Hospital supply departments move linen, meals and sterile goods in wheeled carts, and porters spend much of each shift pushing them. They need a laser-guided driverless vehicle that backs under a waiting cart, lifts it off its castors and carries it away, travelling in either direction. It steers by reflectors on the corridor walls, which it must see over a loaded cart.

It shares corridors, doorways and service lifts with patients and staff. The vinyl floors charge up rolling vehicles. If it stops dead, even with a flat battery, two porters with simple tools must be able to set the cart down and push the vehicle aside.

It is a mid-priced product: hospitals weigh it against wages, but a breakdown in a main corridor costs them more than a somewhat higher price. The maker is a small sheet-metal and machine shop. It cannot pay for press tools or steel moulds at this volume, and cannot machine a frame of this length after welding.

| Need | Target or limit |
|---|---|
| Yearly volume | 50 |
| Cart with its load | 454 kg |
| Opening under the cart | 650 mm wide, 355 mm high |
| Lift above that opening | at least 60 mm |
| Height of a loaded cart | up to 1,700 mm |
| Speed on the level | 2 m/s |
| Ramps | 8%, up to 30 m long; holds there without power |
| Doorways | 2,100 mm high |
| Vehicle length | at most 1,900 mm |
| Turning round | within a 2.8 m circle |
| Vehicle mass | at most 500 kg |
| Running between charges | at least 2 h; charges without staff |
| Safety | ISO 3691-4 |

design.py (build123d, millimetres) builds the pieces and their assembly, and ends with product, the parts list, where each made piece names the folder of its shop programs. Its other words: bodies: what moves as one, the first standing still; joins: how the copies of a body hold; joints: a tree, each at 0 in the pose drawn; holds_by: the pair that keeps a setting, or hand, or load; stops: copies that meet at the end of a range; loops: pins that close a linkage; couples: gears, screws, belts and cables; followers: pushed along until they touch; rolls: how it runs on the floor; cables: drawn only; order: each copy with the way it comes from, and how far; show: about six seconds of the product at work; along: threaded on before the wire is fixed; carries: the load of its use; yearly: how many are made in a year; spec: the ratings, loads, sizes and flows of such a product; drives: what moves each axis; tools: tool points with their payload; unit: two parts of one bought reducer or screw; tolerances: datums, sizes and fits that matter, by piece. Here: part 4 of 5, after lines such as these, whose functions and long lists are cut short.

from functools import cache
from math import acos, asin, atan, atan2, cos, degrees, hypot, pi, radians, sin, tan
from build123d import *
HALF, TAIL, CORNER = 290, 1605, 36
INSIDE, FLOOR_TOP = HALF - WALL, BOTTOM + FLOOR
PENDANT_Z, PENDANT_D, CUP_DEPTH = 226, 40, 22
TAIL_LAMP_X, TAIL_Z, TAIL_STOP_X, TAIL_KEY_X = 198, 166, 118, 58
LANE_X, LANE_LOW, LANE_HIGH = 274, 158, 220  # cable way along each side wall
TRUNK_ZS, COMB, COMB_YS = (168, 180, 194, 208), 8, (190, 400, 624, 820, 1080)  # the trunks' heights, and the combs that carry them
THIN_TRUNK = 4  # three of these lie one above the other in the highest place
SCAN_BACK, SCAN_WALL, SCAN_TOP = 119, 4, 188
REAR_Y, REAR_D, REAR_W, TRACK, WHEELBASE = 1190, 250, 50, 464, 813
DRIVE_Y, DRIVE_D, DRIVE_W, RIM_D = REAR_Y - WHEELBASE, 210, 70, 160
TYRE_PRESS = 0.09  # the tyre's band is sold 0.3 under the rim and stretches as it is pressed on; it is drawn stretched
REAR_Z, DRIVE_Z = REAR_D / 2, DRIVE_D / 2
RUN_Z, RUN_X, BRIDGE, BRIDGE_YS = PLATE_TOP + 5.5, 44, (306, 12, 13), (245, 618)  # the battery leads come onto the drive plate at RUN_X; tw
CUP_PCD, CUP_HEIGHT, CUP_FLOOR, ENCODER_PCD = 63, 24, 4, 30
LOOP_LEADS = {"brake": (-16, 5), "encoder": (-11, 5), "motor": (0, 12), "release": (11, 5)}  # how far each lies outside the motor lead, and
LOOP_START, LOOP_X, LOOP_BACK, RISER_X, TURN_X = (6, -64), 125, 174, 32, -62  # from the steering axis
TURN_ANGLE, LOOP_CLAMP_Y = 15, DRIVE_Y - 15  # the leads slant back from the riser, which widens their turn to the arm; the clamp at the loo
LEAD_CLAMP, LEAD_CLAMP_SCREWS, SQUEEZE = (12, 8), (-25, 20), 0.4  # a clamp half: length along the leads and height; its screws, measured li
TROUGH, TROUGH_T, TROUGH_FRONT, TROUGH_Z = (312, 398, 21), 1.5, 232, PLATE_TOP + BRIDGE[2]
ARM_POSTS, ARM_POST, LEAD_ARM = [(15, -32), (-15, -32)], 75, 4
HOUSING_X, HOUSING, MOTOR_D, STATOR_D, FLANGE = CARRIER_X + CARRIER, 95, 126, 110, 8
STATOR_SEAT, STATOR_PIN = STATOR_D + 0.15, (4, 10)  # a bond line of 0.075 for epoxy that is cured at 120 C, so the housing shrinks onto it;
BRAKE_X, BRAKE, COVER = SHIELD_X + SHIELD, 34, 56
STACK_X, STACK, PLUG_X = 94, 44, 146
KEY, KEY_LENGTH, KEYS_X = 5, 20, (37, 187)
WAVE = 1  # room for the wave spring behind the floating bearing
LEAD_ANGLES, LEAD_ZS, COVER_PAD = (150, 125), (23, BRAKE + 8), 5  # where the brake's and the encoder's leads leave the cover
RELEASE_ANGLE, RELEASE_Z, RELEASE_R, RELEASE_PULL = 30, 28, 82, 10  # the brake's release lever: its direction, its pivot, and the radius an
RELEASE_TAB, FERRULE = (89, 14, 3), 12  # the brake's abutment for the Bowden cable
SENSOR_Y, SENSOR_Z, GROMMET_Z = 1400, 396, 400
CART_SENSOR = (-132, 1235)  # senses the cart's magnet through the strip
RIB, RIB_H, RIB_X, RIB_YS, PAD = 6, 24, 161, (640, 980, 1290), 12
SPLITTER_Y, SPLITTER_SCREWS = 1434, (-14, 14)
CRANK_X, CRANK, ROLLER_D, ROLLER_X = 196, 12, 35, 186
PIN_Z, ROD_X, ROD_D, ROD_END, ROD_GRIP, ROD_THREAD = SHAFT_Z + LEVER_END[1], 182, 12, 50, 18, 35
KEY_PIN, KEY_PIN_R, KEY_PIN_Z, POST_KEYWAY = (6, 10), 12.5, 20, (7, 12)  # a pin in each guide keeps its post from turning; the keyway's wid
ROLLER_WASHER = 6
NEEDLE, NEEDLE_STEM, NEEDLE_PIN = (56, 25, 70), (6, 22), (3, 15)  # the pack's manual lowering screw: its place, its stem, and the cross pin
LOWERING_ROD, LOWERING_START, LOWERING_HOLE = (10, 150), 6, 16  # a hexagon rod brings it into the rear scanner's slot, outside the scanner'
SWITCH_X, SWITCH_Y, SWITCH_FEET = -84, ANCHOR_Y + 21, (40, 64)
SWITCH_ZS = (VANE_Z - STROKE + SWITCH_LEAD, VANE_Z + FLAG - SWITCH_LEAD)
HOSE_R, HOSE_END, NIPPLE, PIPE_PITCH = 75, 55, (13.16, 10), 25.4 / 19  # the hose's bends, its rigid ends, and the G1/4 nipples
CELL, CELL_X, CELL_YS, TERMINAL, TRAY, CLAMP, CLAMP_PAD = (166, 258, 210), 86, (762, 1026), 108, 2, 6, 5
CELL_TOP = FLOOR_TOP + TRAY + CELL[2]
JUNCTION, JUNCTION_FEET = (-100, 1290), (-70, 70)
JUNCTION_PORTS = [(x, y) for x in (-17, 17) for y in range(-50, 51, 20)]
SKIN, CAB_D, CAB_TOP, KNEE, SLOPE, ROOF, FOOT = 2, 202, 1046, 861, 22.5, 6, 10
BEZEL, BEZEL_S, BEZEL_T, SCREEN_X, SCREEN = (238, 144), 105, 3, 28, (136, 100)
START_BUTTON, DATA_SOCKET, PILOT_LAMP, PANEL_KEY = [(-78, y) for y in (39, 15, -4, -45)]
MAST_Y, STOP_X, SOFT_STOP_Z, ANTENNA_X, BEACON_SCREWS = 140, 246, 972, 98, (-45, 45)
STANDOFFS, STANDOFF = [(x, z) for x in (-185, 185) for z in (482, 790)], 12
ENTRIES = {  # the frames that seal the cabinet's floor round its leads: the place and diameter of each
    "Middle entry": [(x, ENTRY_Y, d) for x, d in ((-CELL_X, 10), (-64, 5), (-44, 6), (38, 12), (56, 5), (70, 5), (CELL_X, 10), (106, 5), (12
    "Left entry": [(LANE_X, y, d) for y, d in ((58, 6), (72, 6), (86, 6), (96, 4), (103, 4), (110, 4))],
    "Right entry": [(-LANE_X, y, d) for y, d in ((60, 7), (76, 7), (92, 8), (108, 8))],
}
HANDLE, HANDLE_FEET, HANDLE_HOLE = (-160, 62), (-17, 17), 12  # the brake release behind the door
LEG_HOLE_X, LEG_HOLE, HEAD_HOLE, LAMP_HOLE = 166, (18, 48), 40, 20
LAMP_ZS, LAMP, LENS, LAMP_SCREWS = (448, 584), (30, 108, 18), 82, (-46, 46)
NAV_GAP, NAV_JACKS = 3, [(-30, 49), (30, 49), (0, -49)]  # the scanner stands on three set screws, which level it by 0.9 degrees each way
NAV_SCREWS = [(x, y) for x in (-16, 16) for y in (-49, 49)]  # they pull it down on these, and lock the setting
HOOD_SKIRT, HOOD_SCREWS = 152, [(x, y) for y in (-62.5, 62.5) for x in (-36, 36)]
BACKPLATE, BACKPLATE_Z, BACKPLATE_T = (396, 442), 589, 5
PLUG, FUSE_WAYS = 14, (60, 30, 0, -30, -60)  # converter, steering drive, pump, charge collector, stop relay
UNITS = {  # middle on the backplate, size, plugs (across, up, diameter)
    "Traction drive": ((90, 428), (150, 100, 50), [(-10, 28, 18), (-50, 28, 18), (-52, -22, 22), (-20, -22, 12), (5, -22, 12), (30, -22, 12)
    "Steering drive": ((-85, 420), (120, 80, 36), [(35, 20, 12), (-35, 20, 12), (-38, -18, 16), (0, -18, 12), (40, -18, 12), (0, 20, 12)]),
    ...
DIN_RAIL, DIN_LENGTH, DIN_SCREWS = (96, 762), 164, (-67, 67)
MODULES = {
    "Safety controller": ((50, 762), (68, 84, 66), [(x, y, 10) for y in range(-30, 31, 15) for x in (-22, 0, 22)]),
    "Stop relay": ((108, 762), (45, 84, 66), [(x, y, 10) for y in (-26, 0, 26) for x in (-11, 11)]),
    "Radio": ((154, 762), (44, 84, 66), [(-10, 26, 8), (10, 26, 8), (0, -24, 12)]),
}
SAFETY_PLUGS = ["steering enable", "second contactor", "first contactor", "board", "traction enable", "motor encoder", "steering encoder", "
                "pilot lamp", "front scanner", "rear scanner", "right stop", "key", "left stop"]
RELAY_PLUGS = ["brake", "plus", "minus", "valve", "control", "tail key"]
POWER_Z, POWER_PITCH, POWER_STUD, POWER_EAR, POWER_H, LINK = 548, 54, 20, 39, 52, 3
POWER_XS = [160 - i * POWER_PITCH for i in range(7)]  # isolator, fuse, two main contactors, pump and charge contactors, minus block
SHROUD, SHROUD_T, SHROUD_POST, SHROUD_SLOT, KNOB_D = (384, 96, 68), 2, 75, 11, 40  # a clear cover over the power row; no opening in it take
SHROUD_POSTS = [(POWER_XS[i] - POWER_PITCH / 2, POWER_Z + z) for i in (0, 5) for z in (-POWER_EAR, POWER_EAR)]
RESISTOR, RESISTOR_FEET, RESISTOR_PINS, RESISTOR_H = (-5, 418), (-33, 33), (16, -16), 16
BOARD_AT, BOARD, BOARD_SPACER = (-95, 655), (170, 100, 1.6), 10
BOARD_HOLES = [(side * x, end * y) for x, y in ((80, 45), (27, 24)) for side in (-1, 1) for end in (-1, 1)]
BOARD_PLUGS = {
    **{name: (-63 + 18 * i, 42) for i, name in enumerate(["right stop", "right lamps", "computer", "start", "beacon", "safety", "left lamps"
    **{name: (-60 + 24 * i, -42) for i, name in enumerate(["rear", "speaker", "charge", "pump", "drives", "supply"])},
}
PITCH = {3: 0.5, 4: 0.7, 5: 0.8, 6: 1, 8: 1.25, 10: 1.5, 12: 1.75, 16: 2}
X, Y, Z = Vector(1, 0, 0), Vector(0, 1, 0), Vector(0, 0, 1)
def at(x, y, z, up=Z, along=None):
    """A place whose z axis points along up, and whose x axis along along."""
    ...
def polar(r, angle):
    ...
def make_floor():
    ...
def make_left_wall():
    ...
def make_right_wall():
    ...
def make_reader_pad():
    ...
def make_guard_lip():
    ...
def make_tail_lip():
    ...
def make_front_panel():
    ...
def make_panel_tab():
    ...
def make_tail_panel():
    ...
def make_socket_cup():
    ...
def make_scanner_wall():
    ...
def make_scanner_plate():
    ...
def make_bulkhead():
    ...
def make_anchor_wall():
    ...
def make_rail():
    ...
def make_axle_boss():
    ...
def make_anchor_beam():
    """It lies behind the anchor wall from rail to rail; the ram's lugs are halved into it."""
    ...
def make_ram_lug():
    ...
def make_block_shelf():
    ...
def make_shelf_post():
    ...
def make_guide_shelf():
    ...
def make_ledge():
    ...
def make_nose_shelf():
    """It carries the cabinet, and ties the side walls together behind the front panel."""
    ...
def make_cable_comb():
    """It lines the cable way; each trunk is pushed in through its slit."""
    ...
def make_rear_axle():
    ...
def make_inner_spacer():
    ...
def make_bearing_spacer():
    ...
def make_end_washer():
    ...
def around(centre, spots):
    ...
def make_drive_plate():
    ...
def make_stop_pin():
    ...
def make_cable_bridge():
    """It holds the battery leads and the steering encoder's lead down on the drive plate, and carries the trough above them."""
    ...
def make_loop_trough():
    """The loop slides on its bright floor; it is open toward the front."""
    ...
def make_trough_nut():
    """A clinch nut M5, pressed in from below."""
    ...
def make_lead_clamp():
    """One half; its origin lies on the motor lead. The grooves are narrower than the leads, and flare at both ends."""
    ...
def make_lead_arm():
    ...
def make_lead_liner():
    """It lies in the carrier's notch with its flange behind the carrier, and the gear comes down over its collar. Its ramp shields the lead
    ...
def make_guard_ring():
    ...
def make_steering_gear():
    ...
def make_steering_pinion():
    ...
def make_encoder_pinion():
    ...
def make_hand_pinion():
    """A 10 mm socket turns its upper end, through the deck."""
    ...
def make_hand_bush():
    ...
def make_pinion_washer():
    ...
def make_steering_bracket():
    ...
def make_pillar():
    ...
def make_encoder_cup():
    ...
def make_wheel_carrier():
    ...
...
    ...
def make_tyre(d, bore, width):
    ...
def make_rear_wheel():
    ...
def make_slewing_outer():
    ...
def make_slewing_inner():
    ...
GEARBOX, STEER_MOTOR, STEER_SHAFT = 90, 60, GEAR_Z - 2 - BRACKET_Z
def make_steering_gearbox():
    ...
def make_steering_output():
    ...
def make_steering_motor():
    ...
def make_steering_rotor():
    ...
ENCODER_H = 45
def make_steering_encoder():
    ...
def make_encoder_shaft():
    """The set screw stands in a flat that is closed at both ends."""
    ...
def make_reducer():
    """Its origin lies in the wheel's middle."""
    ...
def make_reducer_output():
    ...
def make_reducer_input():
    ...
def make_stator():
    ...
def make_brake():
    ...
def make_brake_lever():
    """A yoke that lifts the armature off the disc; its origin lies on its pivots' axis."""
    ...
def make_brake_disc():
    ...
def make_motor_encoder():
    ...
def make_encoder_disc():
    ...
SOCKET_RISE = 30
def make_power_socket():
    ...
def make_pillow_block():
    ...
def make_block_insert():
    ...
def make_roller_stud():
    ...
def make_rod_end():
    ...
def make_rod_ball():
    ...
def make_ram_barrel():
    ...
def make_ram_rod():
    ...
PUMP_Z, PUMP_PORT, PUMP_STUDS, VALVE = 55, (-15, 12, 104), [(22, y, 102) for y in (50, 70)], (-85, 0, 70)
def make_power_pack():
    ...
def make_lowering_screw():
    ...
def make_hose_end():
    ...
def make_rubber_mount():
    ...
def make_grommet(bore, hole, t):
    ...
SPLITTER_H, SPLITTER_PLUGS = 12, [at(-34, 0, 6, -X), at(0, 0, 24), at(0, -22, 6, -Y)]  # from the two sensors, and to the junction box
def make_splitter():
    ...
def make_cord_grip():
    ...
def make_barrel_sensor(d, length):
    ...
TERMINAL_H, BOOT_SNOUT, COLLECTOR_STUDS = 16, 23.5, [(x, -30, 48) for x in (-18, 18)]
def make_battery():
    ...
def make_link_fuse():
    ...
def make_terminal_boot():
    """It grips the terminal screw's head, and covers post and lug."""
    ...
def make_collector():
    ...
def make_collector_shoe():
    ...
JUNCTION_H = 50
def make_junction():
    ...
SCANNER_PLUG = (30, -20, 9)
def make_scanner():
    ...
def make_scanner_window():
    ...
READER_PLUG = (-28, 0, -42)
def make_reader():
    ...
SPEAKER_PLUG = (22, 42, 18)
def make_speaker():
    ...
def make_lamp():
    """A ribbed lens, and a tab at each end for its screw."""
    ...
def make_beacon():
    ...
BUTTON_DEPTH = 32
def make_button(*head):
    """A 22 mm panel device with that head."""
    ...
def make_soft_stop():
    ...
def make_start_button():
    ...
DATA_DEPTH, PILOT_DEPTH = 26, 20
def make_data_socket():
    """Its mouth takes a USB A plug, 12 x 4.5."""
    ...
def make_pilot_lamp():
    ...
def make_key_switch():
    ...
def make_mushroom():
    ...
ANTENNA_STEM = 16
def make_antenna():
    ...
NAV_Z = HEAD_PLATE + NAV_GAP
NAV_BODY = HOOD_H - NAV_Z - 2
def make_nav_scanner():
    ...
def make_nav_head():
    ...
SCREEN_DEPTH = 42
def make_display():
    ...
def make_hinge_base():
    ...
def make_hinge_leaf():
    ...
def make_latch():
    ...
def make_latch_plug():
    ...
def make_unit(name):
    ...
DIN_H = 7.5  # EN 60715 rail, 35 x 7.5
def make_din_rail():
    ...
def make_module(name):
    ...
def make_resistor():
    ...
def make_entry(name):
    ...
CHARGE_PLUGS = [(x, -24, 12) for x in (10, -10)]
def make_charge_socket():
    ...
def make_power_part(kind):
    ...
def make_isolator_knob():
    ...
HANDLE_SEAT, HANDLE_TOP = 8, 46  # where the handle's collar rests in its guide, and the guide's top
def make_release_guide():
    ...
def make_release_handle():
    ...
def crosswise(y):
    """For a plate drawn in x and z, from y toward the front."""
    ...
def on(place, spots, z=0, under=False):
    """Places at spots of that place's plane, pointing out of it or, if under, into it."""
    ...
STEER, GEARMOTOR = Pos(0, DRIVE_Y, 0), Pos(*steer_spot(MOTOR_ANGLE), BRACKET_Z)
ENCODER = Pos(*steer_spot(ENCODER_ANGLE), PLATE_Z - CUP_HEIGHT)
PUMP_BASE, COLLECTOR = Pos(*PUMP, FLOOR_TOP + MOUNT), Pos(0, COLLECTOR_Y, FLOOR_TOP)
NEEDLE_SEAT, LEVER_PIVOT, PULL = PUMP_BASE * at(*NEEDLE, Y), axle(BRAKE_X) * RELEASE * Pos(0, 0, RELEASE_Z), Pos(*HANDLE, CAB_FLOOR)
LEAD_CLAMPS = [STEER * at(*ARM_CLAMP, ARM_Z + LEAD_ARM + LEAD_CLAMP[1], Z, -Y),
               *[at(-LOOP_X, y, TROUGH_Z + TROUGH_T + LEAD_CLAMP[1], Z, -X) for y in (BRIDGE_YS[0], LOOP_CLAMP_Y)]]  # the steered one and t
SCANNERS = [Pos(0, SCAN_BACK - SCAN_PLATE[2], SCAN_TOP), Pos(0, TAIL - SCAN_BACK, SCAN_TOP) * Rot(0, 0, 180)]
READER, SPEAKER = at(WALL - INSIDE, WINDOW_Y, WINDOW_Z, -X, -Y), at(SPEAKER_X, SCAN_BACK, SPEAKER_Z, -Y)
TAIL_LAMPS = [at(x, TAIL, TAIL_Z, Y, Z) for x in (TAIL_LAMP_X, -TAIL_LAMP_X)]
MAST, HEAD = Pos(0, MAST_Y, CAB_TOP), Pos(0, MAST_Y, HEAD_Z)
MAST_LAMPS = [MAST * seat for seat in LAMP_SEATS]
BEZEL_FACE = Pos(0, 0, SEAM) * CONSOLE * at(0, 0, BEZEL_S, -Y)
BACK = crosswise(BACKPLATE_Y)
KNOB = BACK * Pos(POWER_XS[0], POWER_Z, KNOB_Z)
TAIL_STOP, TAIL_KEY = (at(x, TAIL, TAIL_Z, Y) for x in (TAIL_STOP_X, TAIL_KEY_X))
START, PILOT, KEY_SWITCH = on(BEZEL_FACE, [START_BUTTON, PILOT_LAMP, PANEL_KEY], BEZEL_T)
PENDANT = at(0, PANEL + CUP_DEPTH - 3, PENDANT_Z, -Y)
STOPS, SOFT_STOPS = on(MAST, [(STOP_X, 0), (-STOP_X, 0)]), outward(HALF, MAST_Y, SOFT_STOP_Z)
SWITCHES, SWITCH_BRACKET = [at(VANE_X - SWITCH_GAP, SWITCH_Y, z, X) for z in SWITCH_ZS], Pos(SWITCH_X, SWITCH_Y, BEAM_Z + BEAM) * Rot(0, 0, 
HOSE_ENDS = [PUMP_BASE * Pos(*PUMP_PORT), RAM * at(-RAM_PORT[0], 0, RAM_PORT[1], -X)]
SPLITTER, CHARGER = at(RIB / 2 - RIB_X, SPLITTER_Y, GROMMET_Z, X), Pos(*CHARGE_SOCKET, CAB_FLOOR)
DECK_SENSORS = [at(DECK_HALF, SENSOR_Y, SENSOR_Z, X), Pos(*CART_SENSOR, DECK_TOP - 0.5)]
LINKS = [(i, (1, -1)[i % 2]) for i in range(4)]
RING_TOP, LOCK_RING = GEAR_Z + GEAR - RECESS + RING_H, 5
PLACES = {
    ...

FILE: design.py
    "Levelling screw": on(HEAD, NAV_JACKS, NAV_Z - 12, True),
    "Navigation scanner": [HEAD * Pos(0, 0, NAV_Z)],
    "Scanner head": [HEAD * Pos(0, 0, NAV_Z + NAV_BODY)],
    "Navigation screw": on(HEAD, NAV_SCREWS, under=True),
    "Hood": [HEAD],
    "Hood screw": on(HEAD, HOOD_SCREWS, under=True),
    "Standoff": on(crosswise(CAB_D), STANDOFFS),
    "Backplate": [crosswise(CAB_D - STANDOFF)],
    "Backplate screw": on(BACK, STANDOFFS),
    **{name: on(BACK, [unit[0]]) for name, unit in {**UNITS, **MODULES}.items()},
    "Unit screw": on(BACK, UNIT_SCREWS + POWER_SCREWS, 5),
    "Precharge resistor": on(BACK, [RESISTOR]),
    "Mounting rail": on(BACK, [DIN_RAIL]),
    "Rail screw": on(BACK, RAIL_SCREWS, 1),
    **{name: on(BACK, [(x, POWER_Z) for x in xs]) for name, xs in (("Isolator", POWER_XS[:1]), ("Main fuse", POWER_XS[1:2]), ("Contactor", POWER_XS[2:6]), ("Minus block", POWER_XS[6:]))},
    "Bus link": on(BACK, [(POWER_XS[i] - POWER_PITCH / 2, POWER_Z + way * POWER_STUD) for i, way in LINKS], POWER_H),
    "Terminal nut": [BACK * Pos(x, POWER_Z + way * POWER_STUD, POWER_H + LINK * ((i, way) in LINKS or (i - 1, way) in LINKS)) for i, x in enumerate(POWER_XS) for way in (1, -1)],
    "Isolator knob": [KNOB],
    "Shroud post": on(BACK, SHROUD_POSTS),
    "Shroud": [BACK * at(0, POWER_Z, SHROUD_POST + SHROUD_T, -Z)],
    "Shroud screw": on(BACK, SHROUD_POSTS, SHROUD_POST + SHROUD_T),
    "Board spacer": on(BACK, around(BOARD_AT, BOARD_HOLES)),
    "Interface board": on(BACK, [BOARD_AT], BOARD_SPACER),
    "Board screw": on(BACK, around(BOARD_AT, BOARD_HOLES), BOARD_SPACER + BOARD[2]),
}
SCREWS = {  # class 10.9; all but the terminal and shroud screws, and all plain nuts off the terminals, go on with medium-strength thread locker
    "End screw": ("ISO4762", 12, 25), "Plate screw": ("ISO4762", 10, 30), "Guard screw": ("ISO7380", 3, 12), "Inner ring screw": ("ISO4762", 10, 35),
    "Outer ring screw": ("ISO4762", 10, 40), "Dog": ("ISO4762", 12, 20), "Carrier screw": ("ISO10642", 10, 35), "Reducer screw": ("ISO10642", 8, 35),
    "Hub screw": ("ISO4762", 8, 25), "Housing screw": ("ISO4762", 6, 20), "Shield screw": ("ISO10642", 4, 20), "Brake screw": ("ISO4762", 5, 45),
    "Motor encoder screw": ("ISO4762", 3, 8), "Cover screw": ("ISO4762", 4, 12), "Gearbox screw": ("ISO10642", 5, 20), "Lower pillar screw": ("ISO4762", 8, 25),
    "Upper pillar screw": ("ISO10642", 8, 30), "Pinion screw": ("ISO4762", 6, 16), "Encoder screw": ("ISO10642", 3, 10), "Cup screw": ("ISO10642", 4, 25),
    "Set screw": ("ISO4026", 4, 10), "Block screw": ("ISO4762", 10, 30), "Rod screw": ("ISO4762", 12, 35), "Guide screw": ("ISO4762", 6, 20),
    "Bracket screw": ("ISO4762", 6, 16), "Clamp screw": ("ISO4762", 6, 16), "Collector screw": ("ISO4762", 6, 10), "Junction screw": ("ISO4762", 5, 10),
    "Scanner screw": ("ISO4762", 5, 12), "Speaker screw": ("ISO4762", 4, 8), "Strap screw": ("ISO7380", 4, 8), "Lamp screw": ("ISO7380", 3, 12),
    "Foot screw": ("ISO4762", 8, 25), "Hinge screw": ("ISO4762", 4, 10), "Door screw": ("ISO7380", 4, 6), "Cam screw": ("ISO7380", 6, 10),
    "Mast screw": ("ISO4762", 8, 20), "Beacon screw": ("ISO4762", 6, 16), "Head screw": ("ISO10642", 6, 20), "Navigation screw": ("ISO10642", 5, 25), "Hood screw": ("ISO7380", 3, 16),
    "Backplate screw": ("ISO4762", 6, 12), "Unit screw": ("ISO4762", 4, 10), "Rail screw": ("ISO4762", 4, 6), "Board screw": ("ISO4762", 3, 6),
    "Reader screw": ("ISO4762", 5, 8), "Post screw": ("ISO7380", 10, 25), "Bridge screw": ("ISO4762", 5, 25), "Terminal screw": ("ISO4762", 6, 10),
    "Insert screw": ("ISO4026", 6, 6), "Splitter screw": ("ISO4762", 4, 16), "Entry screw": ("ISO4762", 4, 20), "Socket screw": ("ISO4762", 4, 8),
    "Front screw": ("ISO4762", 8, 40), "Sunk scanner screw": ("ISO10642", 5, 12), "Scanner plate screw": ("ISO4762", 5, 8), "Release screw": ("ISO4762", 4, 8),
    "Arm screw": ("ISO7380", 6, 12), "Arm clamp screw": ("ISO7380", 5, 20), "Trough clamp screw": ("ISO4762", 5, 45), "Loop clamp screw": ("ISO7380", 5, 20),
    "Levelling screw": ("ISO4026", 6, 12), "Shroud screw": ("ISO7380", 4, 8),
}
NUTS = {  # name, thread, width across the flats, height, nylon collar
    "Roller nut": ("ISO4035 M16x1.5", 16, 24, 8), "Rod nut": ("ISO4035 M12", 12, 18, 6), "Pump nut": ("ISO7040 M6", 6, 10, 5.2, 1.8), "Switch nut": ("ISO4035 M12x1", 12, 18, 6),
    "Panel nut": ("ISO10511 M4", 4, 7, 3.2, 1.8), "Display nut": ("ISO10511 M3", 3, 5.5, 2.4, 1.6),
    "Antenna nut": ("ISO4035 M10x1", 10, 16, 5), "Terminal nut": ("ISO4032 M6", 6, 10, 5.2), "Pilot nut": ("ISO4035 M8", 8, 13, 4),
}


def copies(name, piece=None):
    """The copies of a piece, each in its place; screws and nuts come from their lists."""
    piece = piece or (make_screw(*SCREWS[name]) if name in SCREWS else make_nut(*NUTS[name][1:]))
    return [place * piece for place in PLACES[name]]


if __name__ == "__main__":
    assembly = Compound(children=[
        *copies("Floor", make_floor()),  # Floor
        *copies("Left wall", make_left_wall()),  # Left wall
        *copies("Right wall", make_right_wall()),  # Right wall
        *copies("Guard lip", make_guard_lip()),  # Guard lip
        *copies("Tail lip", make_tail_lip()),  # Tail lip
        *copies("Front panel", make_front_panel()),  # Front panel
        *copies("Panel tab", make_panel_tab()),  # Panel tab
        *copies("Front screw"),  # Front screw
        *copies("Tail panel", make_tail_panel()),  # Tail panel
        *copies("Socket cup", make_socket_cup()),  # Socket cup
        *copies("Scanner wall", make_scanner_wall()),  # Scanner wall
        *copies("Bulkhead", make_bulkhead()),  # Bulkhead
        *copies("Anchor wall", make_anchor_wall()),  # Anchor wall
        *copies("Anchor beam", make_anchor_beam()),  # Anchor beam
        *copies("Rail", make_rail()),  # Rail
        *copies("Axle boss", make_axle_boss()),  # Axle boss
        *copies("Ram lug", make_ram_lug()),  # Ram lug
        *copies("Block shelf", make_block_shelf()),  # Block shelf
        *copies("Shelf post", make_shelf_post()),  # Shelf post
        *copies("Guide shelf", make_guide_shelf()),  # Guide shelf
        *copies("Ledge", make_ledge()),  # Ledge
        *copies("Nose shelf", make_nose_shelf()),  # Nose shelf
        *copies("Reader pad", make_reader_pad()),  # Reader pad
        *copies("Cable comb", make_cable_comb()),  # Cable comb
        *copies("Rear wheel", make_rear_wheel()),  # Rear wheel
        *copies("Rear tyre", make_tyre(REAR_D, 200, REAR_W)),  # Rear tyre
        *copies("Wheel bearing inner", make_ring(30, 41, 16)),  # Wheel bearing inner
        *copies("Wheel bearing outer", make_ring(41.5, 62, 16)),  # Wheel bearing outer
        *copies("Bearing spacer", make_bearing_spacer()),  # Bearing spacer
        *copies("Inner spacer", make_inner_spacer()),  # Inner spacer
        *copies("Rear axle", make_rear_axle()),  # Rear axle
        *copies("End washer", make_end_washer()),  # End washer
        *copies("End screw"),  # End screw
        *copies("Drive plate", make_drive_plate()),  # Drive plate
        *copies("Plate screw"),  # Plate screw
        *copies("Stop pin", make_stop_pin()),  # Stop pin
        *copies("Ring dowel", make_dowel(8, 24)),  # Ring dowel
        *copies("Guard ring", make_guard_ring()),  # Guard ring
        *copies("Guard screw"),  # Guard screw
        *copies("Cable bridge", make_cable_bridge()),  # Cable bridge
        *copies("Bridge screw"),  # Bridge screw
        *copies("Loop trough", make_loop_trough()),  # Loop trough
        *copies("Trough nut", make_trough_nut()),  # Trough nut
        *copies("Lead liner", make_lead_liner()),  # Lead liner
        *copies("Arm post", make_post(6, 10, ARM_POST, 12)),  # Arm post
        *copies("Lead arm", make_lead_arm()),  # Lead arm
        *copies("Arm screw"),  # Arm screw
        *copies("Lead clamp", make_lead_clamp()),  # Lead clamp
        *copies("Arm clamp screw"),  # Arm clamp screw
        *copies("Trough clamp screw"),  # Trough clamp screw
        *copies("Loop clamp screw"),  # Loop clamp screw
        *copies("Slewing inner ring", make_slewing_inner()),  # Slewing inner ring
        *copies("Slewing outer ring", make_slewing_outer()),  # Slewing outer ring
        *copies("Inner ring screw"),  # Inner ring screw
        *copies("Outer ring screw"),  # Outer ring screw
        *copies("Steering gear", make_steering_gear()),  # Steering gear
        *copies("Dog"),  # Dog
        *copies("Carrier screw"),  # Carrier screw
        *copies("Carrier dowel", make_dowel(8, 24)),  # Carrier dowel
        *copies("Wheel carrier", make_wheel_carrier()),  # Wheel carrier
        *copies("Reducer", make_reducer()),  # Reducer
        *copies("Reducer output", make_reducer_output()),  # Reducer output
        *copies("Reducer input", make_reducer_input()),  # Reducer input
        *copies("Reducer screw"),  # Reducer screw
        *copies("Drive hub", make_drive_hub()),  # Drive hub
        *copies("Drive tyre", make_tyre(DRIVE_D, RIM_D - TYRE_PRESS, DRIVE_W)),  # Drive tyre
        *copies("Hub screw"),  # Hub screw
        *copies("Motor housing", make_motor_housing()),  # Motor housing
        *copies("Housing screw"),  # Housing screw
        *copies("Stator", make_stator()),  # Stator
        *copies("Stator pin", make_dowel(*STATOR_PIN)),  # Stator pin
        *copies("Rotor", make_ring(24, 65, STACK)),  # Rotor
        *copies("Motor shaft", make_motor_shaft()),  # Motor shaft
        *copies("Shaft key", make_key(KEY, KEY_LENGTH)),  # Shaft key
        *copies("Motor bearing inner", make_ring(17, 24.4, 12)),  # Motor bearing inner
        *copies("Motor bearing outer", make_ring(24.9, 40, 12)),  # Motor bearing outer
        *copies("End shield", make_end_shield()),  # End shield
        *copies("Wave spring", make_ring(33, 39, WAVE)),  # Wave spring
        *copies("Shield screw"),  # Shield screw
        *copies("Brake", make_brake()),  # Brake
        *copies("Brake disc", make_brake_disc()),  # Brake disc
        *copies("Brake lever", make_brake_lever()),  # Brake lever
        *copies("Brake cover", make_brake_cover()),  # Brake cover
        *copies("Brake screw"),  # Brake screw
        *copies("Motor encoder", make_motor_encoder()),  # Motor encoder
        *copies("Encoder disc", make_encoder_disc()),  # Encoder disc
        *copies("Motor encoder screw"),  # Motor encoder screw
        *copies("Cover screw"),  # Cover screw
        *copies("Cover grommet", make_grommet(5, 12, COVER_PAD)),  # Cover grommet
        *copies("Power socket", make_power_socket()),  # Power socket
        *copies("Steering bracket", make_steering_bracket()),  # Steering bracket
        *copies("Steering gearbox", make_steering_gearbox()),  # Steering gearbox
        *copies("Steering output", make_steering_output()),  # Steering output
        *copies("Steering motor", make_steering_motor()),  # Steering motor
        *copies("Steering rotor", make_steering_rotor()),  # Steering rotor
        *copies("Cord grip", make_cord_grip()),  # Cord grip
        *copies("Gearbox screw"),  # Gearbox screw
        *copies("Pillar", make_pillar()),  # Pillar
        *copies("Lower pillar screw"),  # Lower pillar screw
        *copies("Upper pillar screw"),  # Upper pillar screw
        *copies("Steering pinion", make_steering_pinion()),  # Steering pinion
        *copies("Pinion key", make_key(6, 18)),  # Pinion key
        *copies("Pinion washer", make_pinion_washer()),  # Pinion washer
        *copies("Pinion screw"),  # Pinion screw
        *copies("Encoder cup", make_encoder_cup()),  # Encoder cup
        *copies("Steering encoder", make_steering_encoder()),  # Steering encoder
        *copies("Encoder shaft", make_encoder_shaft()),  # Encoder shaft
        *copies("Encoder screw"),  # Encoder screw
        *copies("Cup screw"),  # Cup screw
        *copies("Encoder pinion", make_encoder_pinion()),  # Encoder pinion
        *copies("Hand bush", make_hand_bush()),  # Hand bush
        *copies("Hand pinion", make_hand_pinion()),  # Hand pinion
        *copies("Set screw"),  # Set screw
        *copies("Lift shaft", make_lift_shaft()),  # Lift shaft
        *copies("Crank", make_crank()),  # Crank
        *copies("Ram lever", make_ram_lever()),  # Ram lever
        *copies("Pillow block", make_pillow_block()),  # Pillow block
        *copies("Block insert", make_block_insert()),  # Block insert
        *copies("Insert screw"),  # Insert screw
        *copies("Block washer", make_ring(10.5, 20, 2)),  # Block washer
        *copies("Block screw"),  # Block screw
        *copies("Roller stud", make_roller_stud()),  # Roller stud
        *copies("Roller", make_ring(24.2, ROLLER_D, 18)),  # Roller
        *copies("Roller washer", make_ring(17, 40, ROLLER_WASHER)),  # Roller washer
        *copies("Roller nut"),  # Roller nut
        *copies("Tie rod", make_tie_rod()),  # Tie rod
        *copies("Rod end", make_rod_end()),  # Rod end
        *copies("Rod ball", make_rod_ball()),  # Rod ball
        *copies("Rod nut"),  # Rod nut
        *copies("Rod spacer", make_rod_spacer()),  # Rod spacer
        *copies("Rod screw"),  # Rod screw
        *copies("Ram barrel", make_ram_barrel()),  # Ram barrel
        *copies("Ram rod", make_ram_rod()),  # Ram rod
        *copies("Ram pin", make_ram_pin()),  # Ram pin
        *copies("Pin clip", make_clip()),  # Pin clip
        *copies("Power pack", make_power_pack()),  # Power pack
        *copies("Lowering screw", make_lowering_screw()),  # Lowering screw
        *copies("Lowering rod", make_lowering_rod()),  # Lowering rod
        *copies("Lowering pin", make_dowel(NEEDLE_PIN[0], LOWERING_ROD[0])),  # Lowering pin
        *copies("Rod grommet", make_grommet(12, LOWERING_HOLE, SCAN_WALL)),  # Rod grommet
        *copies("Hose end", make_hose_end()),  # Hose end
        *copies("Rubber mount", make_rubber_mount()),  # Rubber mount
        *copies("Pump nut"),  # Pump nut
        *copies("Guide", make_guide()),  # Guide
        *copies("Key pin", make_dowel(*KEY_PIN)),  # Key pin
        *copies("Guide screw"),  # Guide screw
        *copies("Switch bracket", make_switch_bracket()),  # Switch bracket
        *copies("Bracket screw"),  # Bracket screw
        *copies("Lift switch", make_barrel_sensor(12, 45)),  # Lift switch
        *copies("Switch nut"),  # Switch nut
        *copies("Deck plate", make_deck_plate()),  # Deck plate
        *copies("Left skirt", make_left_skirt()),  # Left skirt
        *copies("Right skirt", make_right_skirt()),  # Right skirt
        *copies("Long rib", make_long_rib()),  # Long rib
        *copies("Cross rib", make_cross_rib()),  # Cross rib
        *copies("Roller track", make_roller_track()),  # Roller track
        *copies("Switch vane", make_switch_vane()),  # Switch vane
        *copies("Post pad", make_post_pad()),  # Post pad
        *copies("Guide post", make_guide_post()),  # Guide post
        *copies("Post screw"),  # Post screw
        *copies("Deck strip", make_deck_strip()),  # Deck strip
        *copies("Cart sensor", make_barrel_sensor(18, 48)),  # Cart sensor
        *copies("Grommet", make_grommet(4, 12, RIB)),  # Grommet
        *copies("Sensor splitter", make_splitter()),  # Sensor splitter
        *copies("Splitter screw"),  # Splitter screw
        *copies("Sensor nut", make_nut(18, 24, 4)),  # Sensor nut
        *copies("Battery tray", make_battery_tray()),  # Battery tray
        *copies("Long divider", make_long_divider()),  # Long divider
        *copies("Cross divider", make_cross_divider()),  # Cross divider
        *copies("Battery", make_battery()),  # Battery
        *copies("Link fuse", make_link_fuse()),  # Link fuse
        *copies("Terminal screw"),  # Terminal screw
        *copies("Terminal boot", make_terminal_boot()),  # Terminal boot
        *copies("Clamp pad", make_clamp_pad()),  # Clamp pad
        *copies("Clamp bar", make_clamp_bar()),  # Clamp bar
        *copies("Clamp screw"),  # Clamp screw
        *copies("Collector", make_collector()),  # Collector
        *copies("Collector shoe", make_collector_shoe()),  # Collector shoe
        *copies("Collector screw"),  # Collector screw
        *copies("Junction box", make_junction()),  # Junction box
        *copies("Junction screw"),  # Junction screw
        *copies("Safety scanner", make_scanner()),  # Safety scanner
        *copies("Scanner window", make_scanner_window()),  # Scanner window
        *copies("Scanner screw"),  # Scanner screw
        *copies("Scanner plate", make_scanner_plate()),  # Scanner plate
        *copies("Sunk scanner screw"),  # Sunk scanner screw
        *copies("Scanner plate screw"),  # Scanner plate screw
        *copies("Cart reader", make_reader()),  # Cart reader
        *copies("Reader screw"),  # Reader screw
        *copies("Speaker", make_speaker()),  # Speaker
        *copies("Speaker screw"),  # Speaker screw
        *copies("Earthing strap", make_earthing_strap()),  # Earthing strap
        *copies("Strap screw"),  # Strap screw
        *copies("Lamp", make_lamp()),  # Lamp
        *copies("Lamp screw"),  # Lamp screw
        *copies("Soft stop", make_soft_stop()),  # Soft stop
        *copies("Key switch", make_key_switch()),  # Key switch
        *copies("Rescue key", make_key_switch()),  # Rescue key
        *copies("Start button", make_start_button()),  # Start button
        *copies("Pilot lamp", make_pilot_lamp()),  # Pilot lamp
        *copies("Pilot nut"),  # Pilot nut
        *copies("Data socket", make_data_socket()),  # Data socket
        *copies("Pendant socket", make_button((14, 0), (14, 3), (10, 3), (10, 12), (7.5, 12), (7.5, 4), (0, 4))),  # Pendant socket
        *copies("Emergency stop", make_button((16, 0), (16, 2.5), (14.5, 4), (14.5, 14, 1), (0, 14))),  # Emergency stop
        *copies("Mushroom", make_mushroom()),  # Mushroom
        *copies("Lock ring", make_nut(22, 26, LOCK_RING)),  # Lock ring
        *copies("Cabinet shell", make_cabinet_shell()),  # Cabinet shell
        *copies("Console", make_console()),  # Console
        *copies("Cabinet back", make_cabinet_back()),  # Cabinet back
        *copies("Roof", make_roof()),  # Roof
        *copies("Cabinet foot", make_cabinet_foot()),  # Cabinet foot
        *copies("Cabinet floor", make_cabinet_floor()),  # Cabinet floor
        *copies("Middle entry", make_entry("Middle entry")),  # Middle entry
        *copies("Left entry", make_entry("Left entry")),  # Left entry
        *copies("Right entry", make_entry("Right entry")),  # Right entry
        *copies("Entry screw"),  # Entry screw
        *copies("Charge socket", make_charge_socket()),  # Charge socket
        *copies("Socket screw"),  # Socket screw
        *copies("Release guide", make_release_guide()),  # Release guide
        *copies("Release handle", make_release_handle()),  # Release handle
        *copies("Release screw"),  # Release screw
        *copies("Foot screw"),  # Foot screw
        *copies("Door collar", make_door_collar()),  # Door collar
        *copies("Door", make_door()),  # Door
        *copies("Door gasket", make_door_gasket()),  # Door gasket
        *copies("Hinge base", make_hinge_base()),  # Hinge base
        *copies("Hinge leaf", make_hinge_leaf()),  # Hinge leaf
        *copies("Hinge screw"),  # Hinge screw
        *copies("Door screw"),  # Door screw
        *copies("Latch", make_latch()),  # Latch
        *copies("Latch plug", make_latch_plug()),  # Latch plug
        *copies("Latch cam", make_latch_cam()),  # Latch cam
        *copies("Cam screw"),  # Cam screw
        *copies("Operator panel", make_operator_panel()),  # Operator panel

        *copies("Panel stud", make_round((0, 0), (2, 0), (2, 12, 0.5), (0, 12))),  # Panel stud
        *copies("Panel nut"),  # Panel nut
        *copies("Display", make_display()),  # Display
        *copies("Display stud", make_round((0, 0), (1.5, 0), (1.5, 12, 0.4), (0, 12))),  # Display stud
        *copies("Display nut"),  # Display nut
        *copies("Beacon", make_beacon()),  # Beacon
        *copies("Beacon screw"),  # Beacon screw
        *copies("Antenna", make_antenna()),  # Antenna
        *copies("Antenna nut"),  # Antenna nut
        *copies("Mast", make_mast()),  # Mast
        *copies("Mast screw"),  # Mast screw
        *copies("Head plate", make_head_plate()),  # Head plate
        *copies("Head screw"),  # Head screw
        *copies("Levelling screw"),  # Levelling screw
        *copies("Navigation scanner", make_nav_scanner()),  # Navigation scanner
        *copies("Scanner head", make_nav_head()),  # Scanner head
        *copies("Navigation screw"),  # Navigation screw
        *copies("Hood", make_hood()),  # Hood
        *copies("Hood screw"),  # Hood screw
        *copies("Standoff", make_ring(6, 8.7, STANDOFF)),  # Standoff
        *copies("Backplate", make_backplate()),  # Backplate
        *copies("Backplate screw"),  # Backplate screw
        *copies("Traction drive", make_unit("Traction drive")),  # Traction drive
        *copies("Steering drive", make_unit("Steering drive")),  # Steering drive
        *copies("Converter", make_unit("Converter")),  # Converter
        *copies("Fuse block", make_unit("Fuse block")),  # Fuse block
        *copies("Computer", make_unit("Computer")),  # Computer
        *copies("Safety controller", make_module("Safety controller")),  # Safety controller
        *copies("Stop relay", make_module("Stop relay")),  # Stop relay
        *copies("Radio", make_module("Radio")),  # Radio
        *copies("Precharge resistor", make_resistor()),  # Precharge resistor
        *copies("Unit screw"),  # Unit screw
        *copies("Mounting rail", make_din_rail()),  # Mounting rail
        *copies("Rail screw"),  # Rail screw
        *copies("Isolator", make_power_part("isolator")),  # Isolator
        *copies("Isolator knob", make_isolator_knob()),  # Isolator knob
        *copies("Main fuse", make_power_part("fuse")),  # Main fuse
        *copies("Contactor", make_power_part("contactor")),  # Contactor
        *copies("Minus block", make_power_part("block")),  # Minus block
        *copies("Bus link", make_bus_link()),  # Bus link
        *copies("Terminal nut"),  # Terminal nut
        *copies("Shroud post", make_post(4, 7, SHROUD_POST, BACKPLATE_T)),  # Shroud post
        *copies("Shroud", make_shroud()),  # Shroud
        *copies("Shroud screw"),  # Shroud screw
        *copies("Board spacer", make_board_spacer()),  # Board spacer
        *copies("Interface board", make_interface_board()),  # Interface board
        *copies("Board screw"),  # Board screw
    ])


# ---- Cables
def spot(place, *offset):
    return (place * Pos(*offset)).position if offset else place.position


def lead(d, finish, *way, bend=5):
    """A cable through corner points, bent round each of them. A name among them is the body that the next points lie on, a number the radius of the next bends, as far as there is room."""
    body, radius, corners, radii = "frame", bend * d, [], []
    for item in way:
        if isinstance(item, str):
            body = item
        elif isinstance(item, (int, float)):
            radius = item
        else:
            corners.append((body, Vector(item)))
            radii.append(radius)
    legs = [b - a for (_, a), (_, b) in zip(corners, corners[1:])]
    turns = [0] + [tan(radians(a.get_angle(b)) / 2) for a, b in zip(legs, legs[1:])] + [0]
    room = [(leg.length - 0.5) / (a + b + 1e-9) for leg, a, b in zip(legs, turns, turns[1:])]
    through = [[*corners[0], legs[0].normalized()]]
    for i, (body, corner) in enumerate(corners[1:-1]):
        cut = min(radii[i + 1], room[i], room[i + 1]) * turns[i + 1]
        first = "steering" if corners[i][0] == "steering" else body  # the loop's first bend begins on the steered unit
        ends = [(first, -cut, legs[i]), (body, cut, legs[i + 1])] if cut > 0.01 else [(body, 0, legs[i])]
        through += [[on_body, corner + leg.normalized() * reach, leg.normalized()] for on_body, reach, leg in ends]
    through.append([*corners[-1], legs[-1].normalized()])
    return {"d": d, "finish": finish, "through": [[body, [round(v, 2) for v in point], [round(v, 4) for v in way]] for body, point, way in through]}


def plug(name, i):
    (x, z), (_, _, depth), plugs = {**UNITS, **MODULES}[name]
    return spot(BACK, x + plugs[i][0], z + plugs[i][1], depth + PLUG + DIN_H * (name in MODULES))


def safety(name):
    return plug("Safety controller", SAFETY_PLUGS.index(name))


def relay(name):
    return plug("Stop relay", RELAY_PLUGS.index(name))


def stud(i, way):
    """The upper (1) or lower (-1) stud of a part in the power row, or its coil's plug (0)."""
    return spot(BACK, POWER_XS[i], POWER_Z + way * POWER_STUD, POWER_H + PLUG)


def header(name):
    return spot(BACK, *around(BOARD_AT, [BOARD_PLUGS[name]])[0], BOARD_SPACER + BOARD[2] + 7)


def into(tip, y):
    """The last two points of a cable that comes to a plug on the backplate at depth y."""
    return (tip.X, y, tip.Z), tip


def lug(i, way, z, slot=None):
    """From a stud or a coil's plug, behind the shroud's face and out through a slot to height z."""
    tip = stud(i, way)
    return [tip, *([Vector(row_x(slot), LUG_Y, tip.Z)] if slot else []), Vector(row_x(slot or i), LUG_Y, z)]


def patch(d, finish, start, b, y):
    """From a plug, or from the end of a lug's way, across at depth y to a plug."""
    *way, a = start if isinstance(start, list) else [start]
    corner = [(a.X, y, b.Z)] if min(abs(a.X - b.X), abs(a.Z - b.Z)) > 8 * d else []
    return lead(d, finish, *way, a, (a.X, y, a.Z), *corner, *into(b, y))


def by_row(x, y, z, tip):
    """From height z past an end of the power row to a plug, so that no lead hangs before the shroud."""
    return (x, y, z), (x, y, tip.Z), *into(tip, y)


def round_row(d, finish, a, b, x, y):
    return lead(d, finish, a, (a.X, y, a.Z), *by_row(x, y, a.Z, b))


def from_above(d, finish, way, tip, y):
    return lead(d, finish, *way, (tip.X, y, 835), *into(tip, y))


def from_below(finish, way, i, low, high, *onward):
    """From the wheel well at height low, up through hole i of the middle entry to height high, and onward."""
    x, y, d = ENTRIES["Middle entry"][i]
    return lead(d, finish, *way, 3 * d, (x, y, low), (x, y, high), *onward, bend=3)


def trunk(finish, way, side, z, i, end, depth=None):
    """From the rear bay along a side wall at height z, and up through hole i of that side's entry; then across at that depth, to a plug or along a lug's way."""
    x, y, d = ENTRIES["Left entry" if side > 0 else "Right entry"][i]
    tip, *onward = end[::-1] if isinstance(end, list) else [end]
    slant = [(x, y, 660)] if depth else []
    return lead(d, finish, *way, (x, 1230, z), (x, y, z), *slant, (x, depth or y, tip.Z), *into(tip, depth or y), *onward)


def tail_key_lead(i, tip, depth):
    """The rescue key's two leads: 48 V (0), and its break contacts (1)."""
    start, z, y, x = TAIL_KEY_PLUG + Z * (10 * i - 5), TRUNK_ZS[3] + THIN_TRUNK * i, 1528 + 8 * i, 70 + 22 * i
    way = [start, (start.X, y, start.Z), (x, y, 222), (x, 1448 + 6 * i, 222), (130, 1448 + 6 * i, 222), (150, 1470, z), (LANE_X, 1470, z)]
    return trunk(YELLOW, way, 1, z, 4 + i, tip, depth)


def coil(x, y, z, side, pitch, turns):
    """The corners of a coiled lead that winds down from there."""
    square = [(0, 0), (0, side), (side, side), (side, 0)]
    return [(x + square[i % 4][0], y + square[i % 4][1], z - pitch * i / 4) for i in range(4 * turns)]


def port(i, z):
    """The last two points of a cable that comes down on the junction box from height z."""
    x, y = around(JUNCTION, JUNCTION_PORTS)[i]
    return (x, y, z), (x, y, FLOOR_TOP + JUNCTION_H)


def terminal(side, cell, end, dx=0, dy=0, z=9):
    return side * CELL_X + dx, CELL_YS[cell] + end * TERMINAL + dy, CELL_TOP + z


def battery_lead(finish, side, hole, i, high, z):
    """From an end post of the battery, under both bridges, to the lower stud of part i in the power row."""
    turn = terminal(side, 0, -1, dy=55)
    way = [terminal(side, 0, -1, dy=9), turn, (side * RUN_X, turn[1], RUN_Z), (side * RUN_X, BRIDGE_YS[1] - 30, RUN_Z), (side * CELL_X, DRIVE_Y + 130, RUN_Z)]
    return from_below(finish, way, hole, RUN_Z, high, *lug(i, -1, z)[::-1])


def socket_lead(finish, start, end, y):
    return lead(7, finish, start, (start.X, y, start.Z), (start.X, y, end[-1].Z), (end[-1].X, y, end[-1].Z), *end[::-1])


def steered(name, *start, across):
    """From the steered unit up through the liner, round to the clamp on the arm, along the loop, through the fixed clamps, and on to y = across."""
    (off, d), (x, y), (arm, fixed) = LOOP_LEADS[name], LOOP_START, (place.position.Z for place in LEAD_CLAMPS[:2])
    ramp = [(80, DRIVE_Y + off, 192), (RISER_X, DRIVE_Y + off, 222)] if off else [(RISER_X, DRIVE_Y, start[-1].Z)]
    side, front, back, floor = LOOP_X + off, DRIVE_Y + y - off, DRIVE_Y + LOOP_BACK + off, TROUGH_Z + TROUGH_T + d / 2
    slant = (RISER_X - TURN_X + off) * tan(radians(TURN_ANGLE))
    return ["steering", *start, 60, *ramp, (RISER_X, DRIVE_Y + off, arm), (TURN_X - off, DRIVE_Y + off + slant, arm), (TURN_X - off, front, arm), (x, front, arm),
            "frame", side, (side, front, arm), (side, back, floor), (-side, back, floor), (-side, LOOP_CLAMP_Y + LEAD_CLAMP[0], fixed), 36, (-side, across, fixed)]


def motor_lead(i, r):
    """From the brake (0) or the encoder (1) at radius r, out through its grommet and along the motor."""
    start, out = ([BRAKE_X + LEAD_ZS[i], *around((DRIVE_Y, DRIVE_Z), [polar(radius, LEAD_ANGLES[i])])[0]] for radius in (r, 82))
    return [start, out, 60, (140, *out[1:])]


def down_leg(side, z, dy):
    """Down inside a leg of the mast, from height z above its foot."""
    return [(side * (mast_size(z)[0] - 21), MAST_Y + dy, CAB_TOP + z), (side * LEG_HOLE_X, MAST_Y + dy, CAB_TOP + 8), (side * LEG_HOLE_X, MAST_Y + dy, 915)]


def from_tail(place, depth, x, z, i):
    """From a lamp or button in the tail, through the scanner wall to the junction box."""
    start = spot(place, 0, 0, -depth)
    return lead(4, GREY, start, (start.X, 1550, TAIL_Z), (start.X, 1550 - i, z), (x, 1550 - i, z), (x, 1450, z), *port(i, z - 40))


RED, BLACK, GREY, ORANGE, YELLOW, VIOLET = (f"{colour} rubber" for colour in ("#b3211a", "black", "#6f7377", "#e0701a", "#d9b310", "#6a3d9a"))
PUMP_PLUS, PUMP_MINUS = (spot(PUMP_BASE, *s) for s in PUMP_STUDS)
CHARGE_PLUS, CHARGE_MINUS = (spot(COLLECTOR, *s) for s in COLLECTOR_STUDS)
PUMP_OUTLET, RAM_INLET, VALVE_PLUG = *(spot(place, 0, 0, HOSE_END) for place in HOSE_ENDS), spot(PUMP_BASE, *VALVE)
HOSE_X, HOSE_Z = RAM_INLET.X - HOSE_R - 1, PIN_Z + ((2 * HOSE_R + 1) ** 2 - (PUMP_OUTLET.Y - RAM_INLET.Y) ** 2) ** 0.5
SOCKET_PLUS, SOCKET_MINUS = (spot(CHARGER, *s) for s in CHARGE_PLUGS)
RESISTOR_IN, RESISTOR_OUT = (spot(BACK, RESISTOR[0], RESISTOR[1] + y, RESISTOR_H + PLUG) for y in RESISTOR_PINS)
DECK_PLUGS = [spot(SPLITTER * place) for place in SPLITTER_PLUGS]
KEY_PLUG, TAIL_KEY_PLUG = (spot(place, 0, 0, -BUTTON_DEPTH) for place in (KEY_SWITCH, TAIL_KEY))
FRONT_PLUG, REAR_PLUG = (spot(place, *SCANNER_PLUG) for place in SCANNERS)
STEER_PLUG, ANGLE_PLUG = spot(GEARMOTOR, -60, 0, -GEARBOX - 35), spot(ENCODER, 0, -21.5, CUP_FLOOR + ENCODER_H - 5)
VOICE_PLUG, CODE_PLUG = spot(SPEAKER, *SPEAKER_PLUG), spot(READER, -READER_PLUG[0], *READER_PLUG[1:])
PENDANT_PLUG, LUG_Y = spot(PENDANT, 0, 0, -BUTTON_DEPTH), stud(0, 0).Y
BOWDEN = [*steered("release", *[spot(LEVER_PIVOT, RELEASE_R, 0, -RELEASE_Z - FERRULE - run) for run in (0, 24)], across=150), 45, (HANDLE[0], 125, 275), (*HANDLE, 275), spot(PULL, 0, 0, -FERRULE)]

# Supply rails
#   48 V battery, 75 Ah, with a 150 A fuse as its middle link: isolator, 125 A fuse, then 25 mm2 and copper links. It floats: no pole lies on the chassis.
#   48 V drive rail, behind two contactors in series that the safety controller holds: traction drive (35 A, peak 90), steering drive (3 A, limited to 5.5; fuse 10 A),
#     and through a third contactor the pump (14 A, 6 mm2; fuse 25 A). The second closes 0.5 s after the first, when the resistor across it (2.2 A) has charged the drives.
#   48 V charge rail (40 A, 10 mm2; fuse 50 A), behind the main fuse: the collector through a fourth contactor, and the socket behind the door, which needs no control power.
#   48 V for the brake and the lowering valve (0.4 A each; fuse 5 A), from ahead of the contactors and only through the stop relay's contacts or the rescue key in the tail.
#   24 V, 10 A from the converter (fuse 10 A), which the panel key switches on and which shuts off under 44 V: through the interface board's fuses to computer, safety controller,
#     drives, junction box, speaker, lamps and buttons; CAN runs in the same leads.
# Who serves whom
#   Traction drive: motor, winding sensor and motor encoder, through the slewing bearing; the encoder's absolute zero is taught to it against the magnets on the bench.
#   Steering drive: its motor and the absolute encoder. Each encoder's plug has a tap for the safety controller.
#   Safety controller: emergency stops, scanners, both encoders, panel key, rescue key and the contactors' and the relay's mirror contacts in; both main contactors, each drive's safe torque off,
#     the stop relay and the pilot lamp out. It picks the scanners' fields by speed and steering angle, and trips above 0.1 g in a bend, half of what lifts a wheel.
#   Stop relay: a stop or trip opens both its circuits, so the brake falls and the lowering valve shuts. The rescue key bridges one or the other, to push or unload a dead vehicle, but only while it is held:
#     it springs back to the middle. Off the middle its two break contacts are open, and the safety controller keeps both contactors open and the torque off until it is reset.
#   Interface board: soft stops and start button in; mast lamps, beacon, pump and charge contactors out.
#   Junction box: lift switches, cart sensors, cart reader and tail button in; tail lamps out.
#   Computer: navigation scanner, display, data and pendant sockets, and the radio with its two antennas.
CABLES = [
    # battery, drive rail and charge rail
    lead(10, BLACK, terminal(1, 0, 1, dy=9), terminal(1, 1, -1, dy=-9)),
    lead(10, BLACK, terminal(-1, 1, -1, dy=-9), terminal(-1, 0, 1, dy=9)),
    battery_lead(RED, 1, 6, 0, 384, 452),
    battery_lead(BLACK, -1, 0, 6, 390, 476),
    lead(10, RED, *lug(3, -1, 470), (-42, 48, plug("Traction drive", 1).Z), *into(plug("Traction drive", 1), 48), bend=3),
    patch(10, BLACK, lug(6, -1, 458), plug("Traction drive", 0), 22),
    lead(4, RED, *lug(2, 1, 450, 2.5), *into(RESISTOR_IN, LUG_Y)),
    lead(4, RED, *lug(3, -1, 498), (20, 130, 450), (20, 130, RESISTOR_OUT.Z), *into(RESISTOR_OUT, 130)),
    patch(4, RED, lug(3, -1, 486), plug("Fuse block", 2), 82),
    patch(4, RED, plug("Fuse block", 3), plug("Steering drive", 0), 120),
    patch(4, BLACK, lug(6, -1, 486), plug("Steering drive", 1), 30),
    patch(6, RED, lug(4, 1, 444, 4.5), plug("Fuse block", 4), 74),
    patch(7, RED, lug(1, -1, 470), plug("Fuse block", 6), 46),
    patch(7, RED, lug(5, -1, 440), plug("Fuse block", 7), 74),
    socket_lead(RED, SOCKET_PLUS, lug(5, -1, 468), 38),
    socket_lead(BLACK, SOCKET_MINUS, lug(6, -1, 448), 38),
    trunk(RED, [PUMP_PLUS, (LANE_X, PUMP_PLUS.Y, PUMP_PLUS.Z)], 1, TRUNK_ZS[0], 0, plug("Fuse block", 5)),
    trunk(BLACK, [PUMP_MINUS, (LANE_X - 8, PUMP_MINUS.Y, PUMP_MINUS.Z), (LANE_X, 1330, TRUNK_ZS[1])], 1, TRUNK_ZS[1], 1, lug(6, 1, 654)),
    trunk(RED, [CHARGE_PLUS, (CHARGE_PLUS.X, CHARGE_PLUS.Y, 108), (-70, 1366, 108), (-LANE_X, 1366, 108)], -1, TRUNK_ZS[0], 0, lug(5, 1, 634)),
    trunk(BLACK, [CHARGE_MINUS, (CHARGE_MINUS.X, CHARGE_MINUS.Y, 122), (-70, 1376, 122), (-LANE_X, 1376, 122)], -1, TRUNK_ZS[1], 1, lug(6, 1, 630)),
    # motors and encoders
    *[lead(d, finish, "steering", *[(PLUG_X + x, DRIVE_Y + y, DRIVE_Z + r) for r in (49.8, MOTOR_D / 2 - 7)]) for d, finish, x, y in ((3, RED, -1, -4), (3, YELLOW, -1, 0), (3, BLACK, -1, 4), (2, GREY, -4, 0))],
    from_below(ORANGE, [*steered("motor", spot(PLACES["Power socket"][0], -36, 0, SOCKET_RISE), across=146), (38, 122, RUN_Z)], 3, RUN_Z, plug("Traction drive", 2).Z, plug("Traction drive", 2)),
    from_below(GREY, [*steered("encoder", *motor_lead(1, 25), across=156), (56, 132, RUN_Z)], 4, RUN_Z, 374, (plug("Traction drive", 4).X, 88, 374), *into(plug("Traction drive", 4), 88)),
    lead(8, ORANGE, STEER_PLUG, (-LANE_X - 4, STEER_PLUG.Y, STEER_PLUG.Z), (-LANE_X, STEER_PLUG.Y, TRUNK_ZS[3]), (-LANE_X, 108, TRUNK_ZS[3]), (-LANE_X, 108, plug("Steering drive", 2).Z), *into(plug("Steering drive", 2), 108), bend=3),
    from_below(GREY, [ANGLE_PLUG, (ANGLE_PLUG.X, 160, ANGLE_PLUG.Z), (106, 90, ANGLE_PLUG.Z)], 7, ANGLE_PLUG.Z, 370, (106, 104, 370), (plug("Steering drive", 3).X, 104, 370), *into(plug("Steering drive", 3), 104)),
    # the stop circuit
    round_row(4, YELLOW, plug("Steering drive", 5), safety("steering enable"), -202, 18),
    round_row(4, YELLOW, plug("Traction drive", 3), safety("traction enable"), 202, 46),
    round_row(4, YELLOW, plug("Traction drive", 4), safety("motor encoder"), 202, 54),
    round_row(4, YELLOW, plug("Steering drive", 3), safety("steering encoder"), -202, 82),
    patch(4, YELLOW, lug(2, 0, 608, 1.5), safety("first contactor"), 82),
    patch(4, YELLOW, lug(3, 0, 608, 2.5), safety("second contactor"), 82),
    patch(4, YELLOW, safety("stop relay"), relay("control"), 80),
    patch(4, RED, lug(2, -1, 458), plug("Fuse block", 8), 30),
    round_row(4, RED, plug("Fuse block", 9), relay("plus"), -202, 54),
    patch(4, BLACK, lug(6, 1, 608), relay("minus"), 46),
    from_below(YELLOW, [*steered("brake", *motor_lead(0, 48), across=162), (70, 138, RUN_Z)], 5, RUN_Z, 390, *by_row(202, 14, 432, relay("brake"))),
    trunk(YELLOW, [VALVE_PLUG, (8, VALVE_PLUG.Y, VALVE_PLUG.Z), (8, VALVE_PLUG.Y, 146), (60, 1305, 176), (160, 1305, 176), (205, 1335, 172), *[(x, 1345, TRUNK_ZS[3] - THIN_TRUNK) for x in (240, LANE_X)]],
          1, TRUNK_ZS[3] - THIN_TRUNK, 3, relay("valve"), 60),
    tail_key_lead(0, relay("tail key"), 70),
    tail_key_lead(1, safety("tail key"), 82),
    from_below(YELLOW, [FRONT_PLUG, (126, FRONT_PLUG.Y, FRONT_PLUG.Z)], 8, 260, 378, (222, 46, 410), (222, 46, safety("front scanner").Z), *into(safety("front scanner"), 46)),
    trunk(YELLOW, [REAR_PLUG, (-64, REAR_PLUG.Y, REAR_PLUG.Z), (-64, REAR_PLUG.Y + 48, 200), (80, REAR_PLUG.Y + 48, 232), (80, 1462, 205), (LANE_X, 1462, TRUNK_ZS[2])], 1, TRUNK_ZS[2], 2, safety("rear scanner"), 52),
    *[from_above(5, YELLOW, [spot(place, 0, 0, -BUTTON_DEPTH), spot(place, 0, 0, -52), (side * 200, MAST_Y + 30, CAB_TOP - 58), (side * 200, MAST_Y + 20, 900)], safety(name), 70)
      for place, side, name in zip(STOPS, (1, -1), ("left stop", "right stop"))],
    from_above(4, YELLOW, [KEY_PLUG, spot(KEY_SWITCH, 0, 0, -56)], safety("key"), 36),
    from_above(4, GREY, [spot(PILOT, 0, 0, -PILOT_DEPTH), spot(PILOT, 0, 0, -75)], safety("pilot lamp"), 48),
    # the brake release: a PTFE-lined Bowden conduit, and the wire in it
    lead(5, BLACK, *BOWDEN),
    lead(1.5, "steel", "brake lever", spot(LEVER_PIVOT, RELEASE_R, 0, -2), *BOWDEN, "release handle", spot(PULL, 0, 0, HANDLE_SEAT)),
    lead(12, BLACK, PUMP_OUTLET, (PUMP_OUTLET.X, PUMP_OUTLET.Y, HOSE_Z), (HOSE_X, PUMP_OUTLET.Y, HOSE_Z), "ram barrel", (HOSE_X, RAM_INLET.Y, PIN_Z), RAM_INLET, bend=HOSE_R / 12),
    # 24 V and the bus
    patch(4, RED, lug(2, -1, 486), plug("Fuse block", 0), 94),
    round_row(4, RED, plug("Fuse block", 1), plug("Converter", 0), 202, 90),
    patch(4, BLACK, lug(6, 1, 620), plug("Converter", 1), 94),
    lead(4, GREY, KEY_PLUG, spot(KEY_SWITCH, 0, 0, -50), (200, 90, 880), (200, 90, plug("Converter", 3).Z), *into(plug("Converter", 3), 90)),
    patch(6, GREY, plug("Converter", 2), header("supply"), 104),
    round_row(5, VIOLET, header("drives"), plug("Traction drive", 5), 210, 62),
    patch(5, VIOLET, plug("Traction drive", 6), plug("Steering drive", 4), 14),
    patch(4, GREY, lug(4, 0, 608, 3.5), header("pump"), 60),
    lead(4, GREY, *lug(5, 0, 600, 4.5), *into(header("charge"), 149)),
    patch(5, VIOLET, header("computer"), plug("Computer", 0), 100),
    patch(5, VIOLET, header("safety"), safety("board"), 72),
    patch(5, GREY, plug("Computer", 3), plug("Radio", 2), 28),
    from_below(VIOLET, [VOICE_PLUG, (VOICE_PLUG.X, VOICE_PLUG.Y, 255)], 1, 290, 420, *by_row(-210, 74, 488, header("speaker"))),
    from_below(GREY, [PENDANT_PLUG, (0, 88, PENDANT_Z), (-44, 88, 255)], 2, 290, 438, *by_row(-202, 68, 488, plug("Computer", 4))),
    # the rear bay
    trunk(VIOLET, [*port(5, 140)[::-1], (-150, 1386, 142), (-LANE_X, 1386, 142)], -1, TRUNK_ZS[2], 2, header("rear")),
    lead(4, GREY, spot(SWITCHES[0], 0, 0, -45), (-128, SWITCH_Y, SWITCH_ZS[0]), (-128, 1226, 190), *port(0, 140)),
    lead(4, GREY, spot(SWITCHES[1], 0, 0, -45), (-146, SWITCH_Y, SWITCH_ZS[1]), (-146, 1220, 230), (-140, 1220, 135), *port(6, 125)),
    lead(4, GREY, CODE_PLUG, (-216, CODE_PLUG.Y, CODE_PLUG.Z), (-216, CODE_PLUG.Y, 150), (-150, 1400, 158), *port(4, 158)),
    from_tail(TAIL_LAMPS[0], 4, -66, 204, 11),
    from_tail(TAIL_LAMPS[1], 4, -94, 208, 3),
    from_tail(TAIL_STOP, BUTTON_DEPTH, -78, 218, 9),
    # the deck's sensors; the coiled lead pulls out to 900, so the deck is lifted clear before it is unplugged at the splitter
    lead(4, GREY, "deck", spot(DECK_SENSORS[0], 0, 0, -48), (200, SENSOR_Y, GROMMET_Z), (110, SENSOR_Y, GROMMET_Z), (-90, SPLITTER_Y, GROMMET_Z), DECK_PLUGS[1]),
    lead(4, GREY, "deck", spot(DECK_SENSORS[1], 0, 0, -48), (*CART_SENSOR, 350), *[(CART_SENSOR[0], y, z) for y, z in ((1262, 350), (1262, GROMMET_Z), (1330, GROMMET_Z))], (DECK_PLUGS[0].X, 1365, GROMMET_Z), DECK_PLUGS[0]),
    lead(4, BLACK, "deck", DECK_PLUGS[2], "frame", *coil(DECK_PLUGS[2].X, SPLITTER_Y, 285, 28, 12, 12), (-104, 1360, 150), *port(10, 140)),
    # mast, roof and panel
    *[from_above(4, GREY, [spot(lamp, 0, 0, -4), spot(lamp, 0, 0, -21), *down_leg(side, z - 60, dy)], header(name), y)
      for lamp, (side, name), z, dy, y in zip(MAST_LAMPS, 2 * [(1, "left lamps")] + 2 * [(-1, "right lamps")], 2 * LAMP_ZS, (-4, 4, -4, 4), (90, 96, 90, 96))],
    from_above(6, GREY, [spot(HEAD, 0, 0, NAV_Z - 6), spot(HEAD, 0, 0, -30), spot(HEAD, -47, 14, -38), *down_leg(-1, 600, 14)], plug("Computer", 5), 80),
    *[from_above(4, GREY, [spot(place, 0, 0, -BUTTON_DEPTH), spot(place, 0, 0, -60), (side * (HALF - 60), MAST_Y - 20, 880)], header(name), 104)
      for place, side, name in zip(SOFT_STOPS, (1, -1), ("left stop", "right stop"))],
    from_above(4, GREY, [spot(MAST, 0, 0, -10), (0, MAST_Y, 900)], header("beacon"), 104),
    *[from_above(4, BLACK, [spot(MAST, x, 0, -ANTENNA_STEM), (x, MAST_Y, 900)], plug("Radio", i), 78) for x, i in ((ANTENNA_X, 1), (-ANTENNA_X, 0))],
    from_above(6, GREY, [spot(BEZEL_FACE, SCREEN_X, 0, -SCREEN_DEPTH), spot(BEZEL_FACE, SCREEN_X, 0, -85)], plug("Computer", 7), 74),
    from_above(4, GREY, [spot(BEZEL_FACE, *DATA_SOCKET, -DATA_DEPTH), spot(BEZEL_FACE, *DATA_SOCKET, -85)], plug("Computer", 6), 84),
    from_above(4, GREY, [spot(START, 0, 0, -BUTTON_DEPTH), spot(START, 0, 0, -100)], header("start"), 100),
]


# ---- The product
def every(*names):
    """The copies of these pieces; a name with its number is that one copy."""
    return [copy for name in names for copy in ([f"{name}-{i + 1}" for i in range(len(PLACES[name]))] if name in PLACES else [name])]


def some(name, *numbers):
    return [f"{name}-{n}" for n in numbers]


def made(name, material, finish, **more):
    return {name: {"folder": name.lower().replace(" ", "_"), "material": material, "finish": finish, **more}}


def bought(what, *parts):
    """The pieces (name, finish, grams, threads) of one bought unit."""
    return {name: {"bought": what, "finish": finish, "grams": grams, **({"threads": sum(threads, [])} if threads else {})} for name, finish, grams, *threads in parts}


def thread(d, spots, depth, male=False, pitch=None, way=(0, 0, -1)):
    """Threads that begin at spots and run along way."""
    return [{"male": male, "d": d, "pitch": pitch or PITCH[d], "from": list(Vector(s)), "to": list(Vector(s) + Vector(way) * depth)} for s in spots]


def lifted(spots, z):
    return [(x, y, z) for x, y in spots]


def joined(how, these, those):
    """Each of these to the one of those with its number, or to the only one."""
    these, those = every(*these) if isinstance(these, list) else every(these), every(*those) if isinstance(those, list) else every(those)
    return [[a, those[i % len(those)], how] for i, a in enumerate(these)]
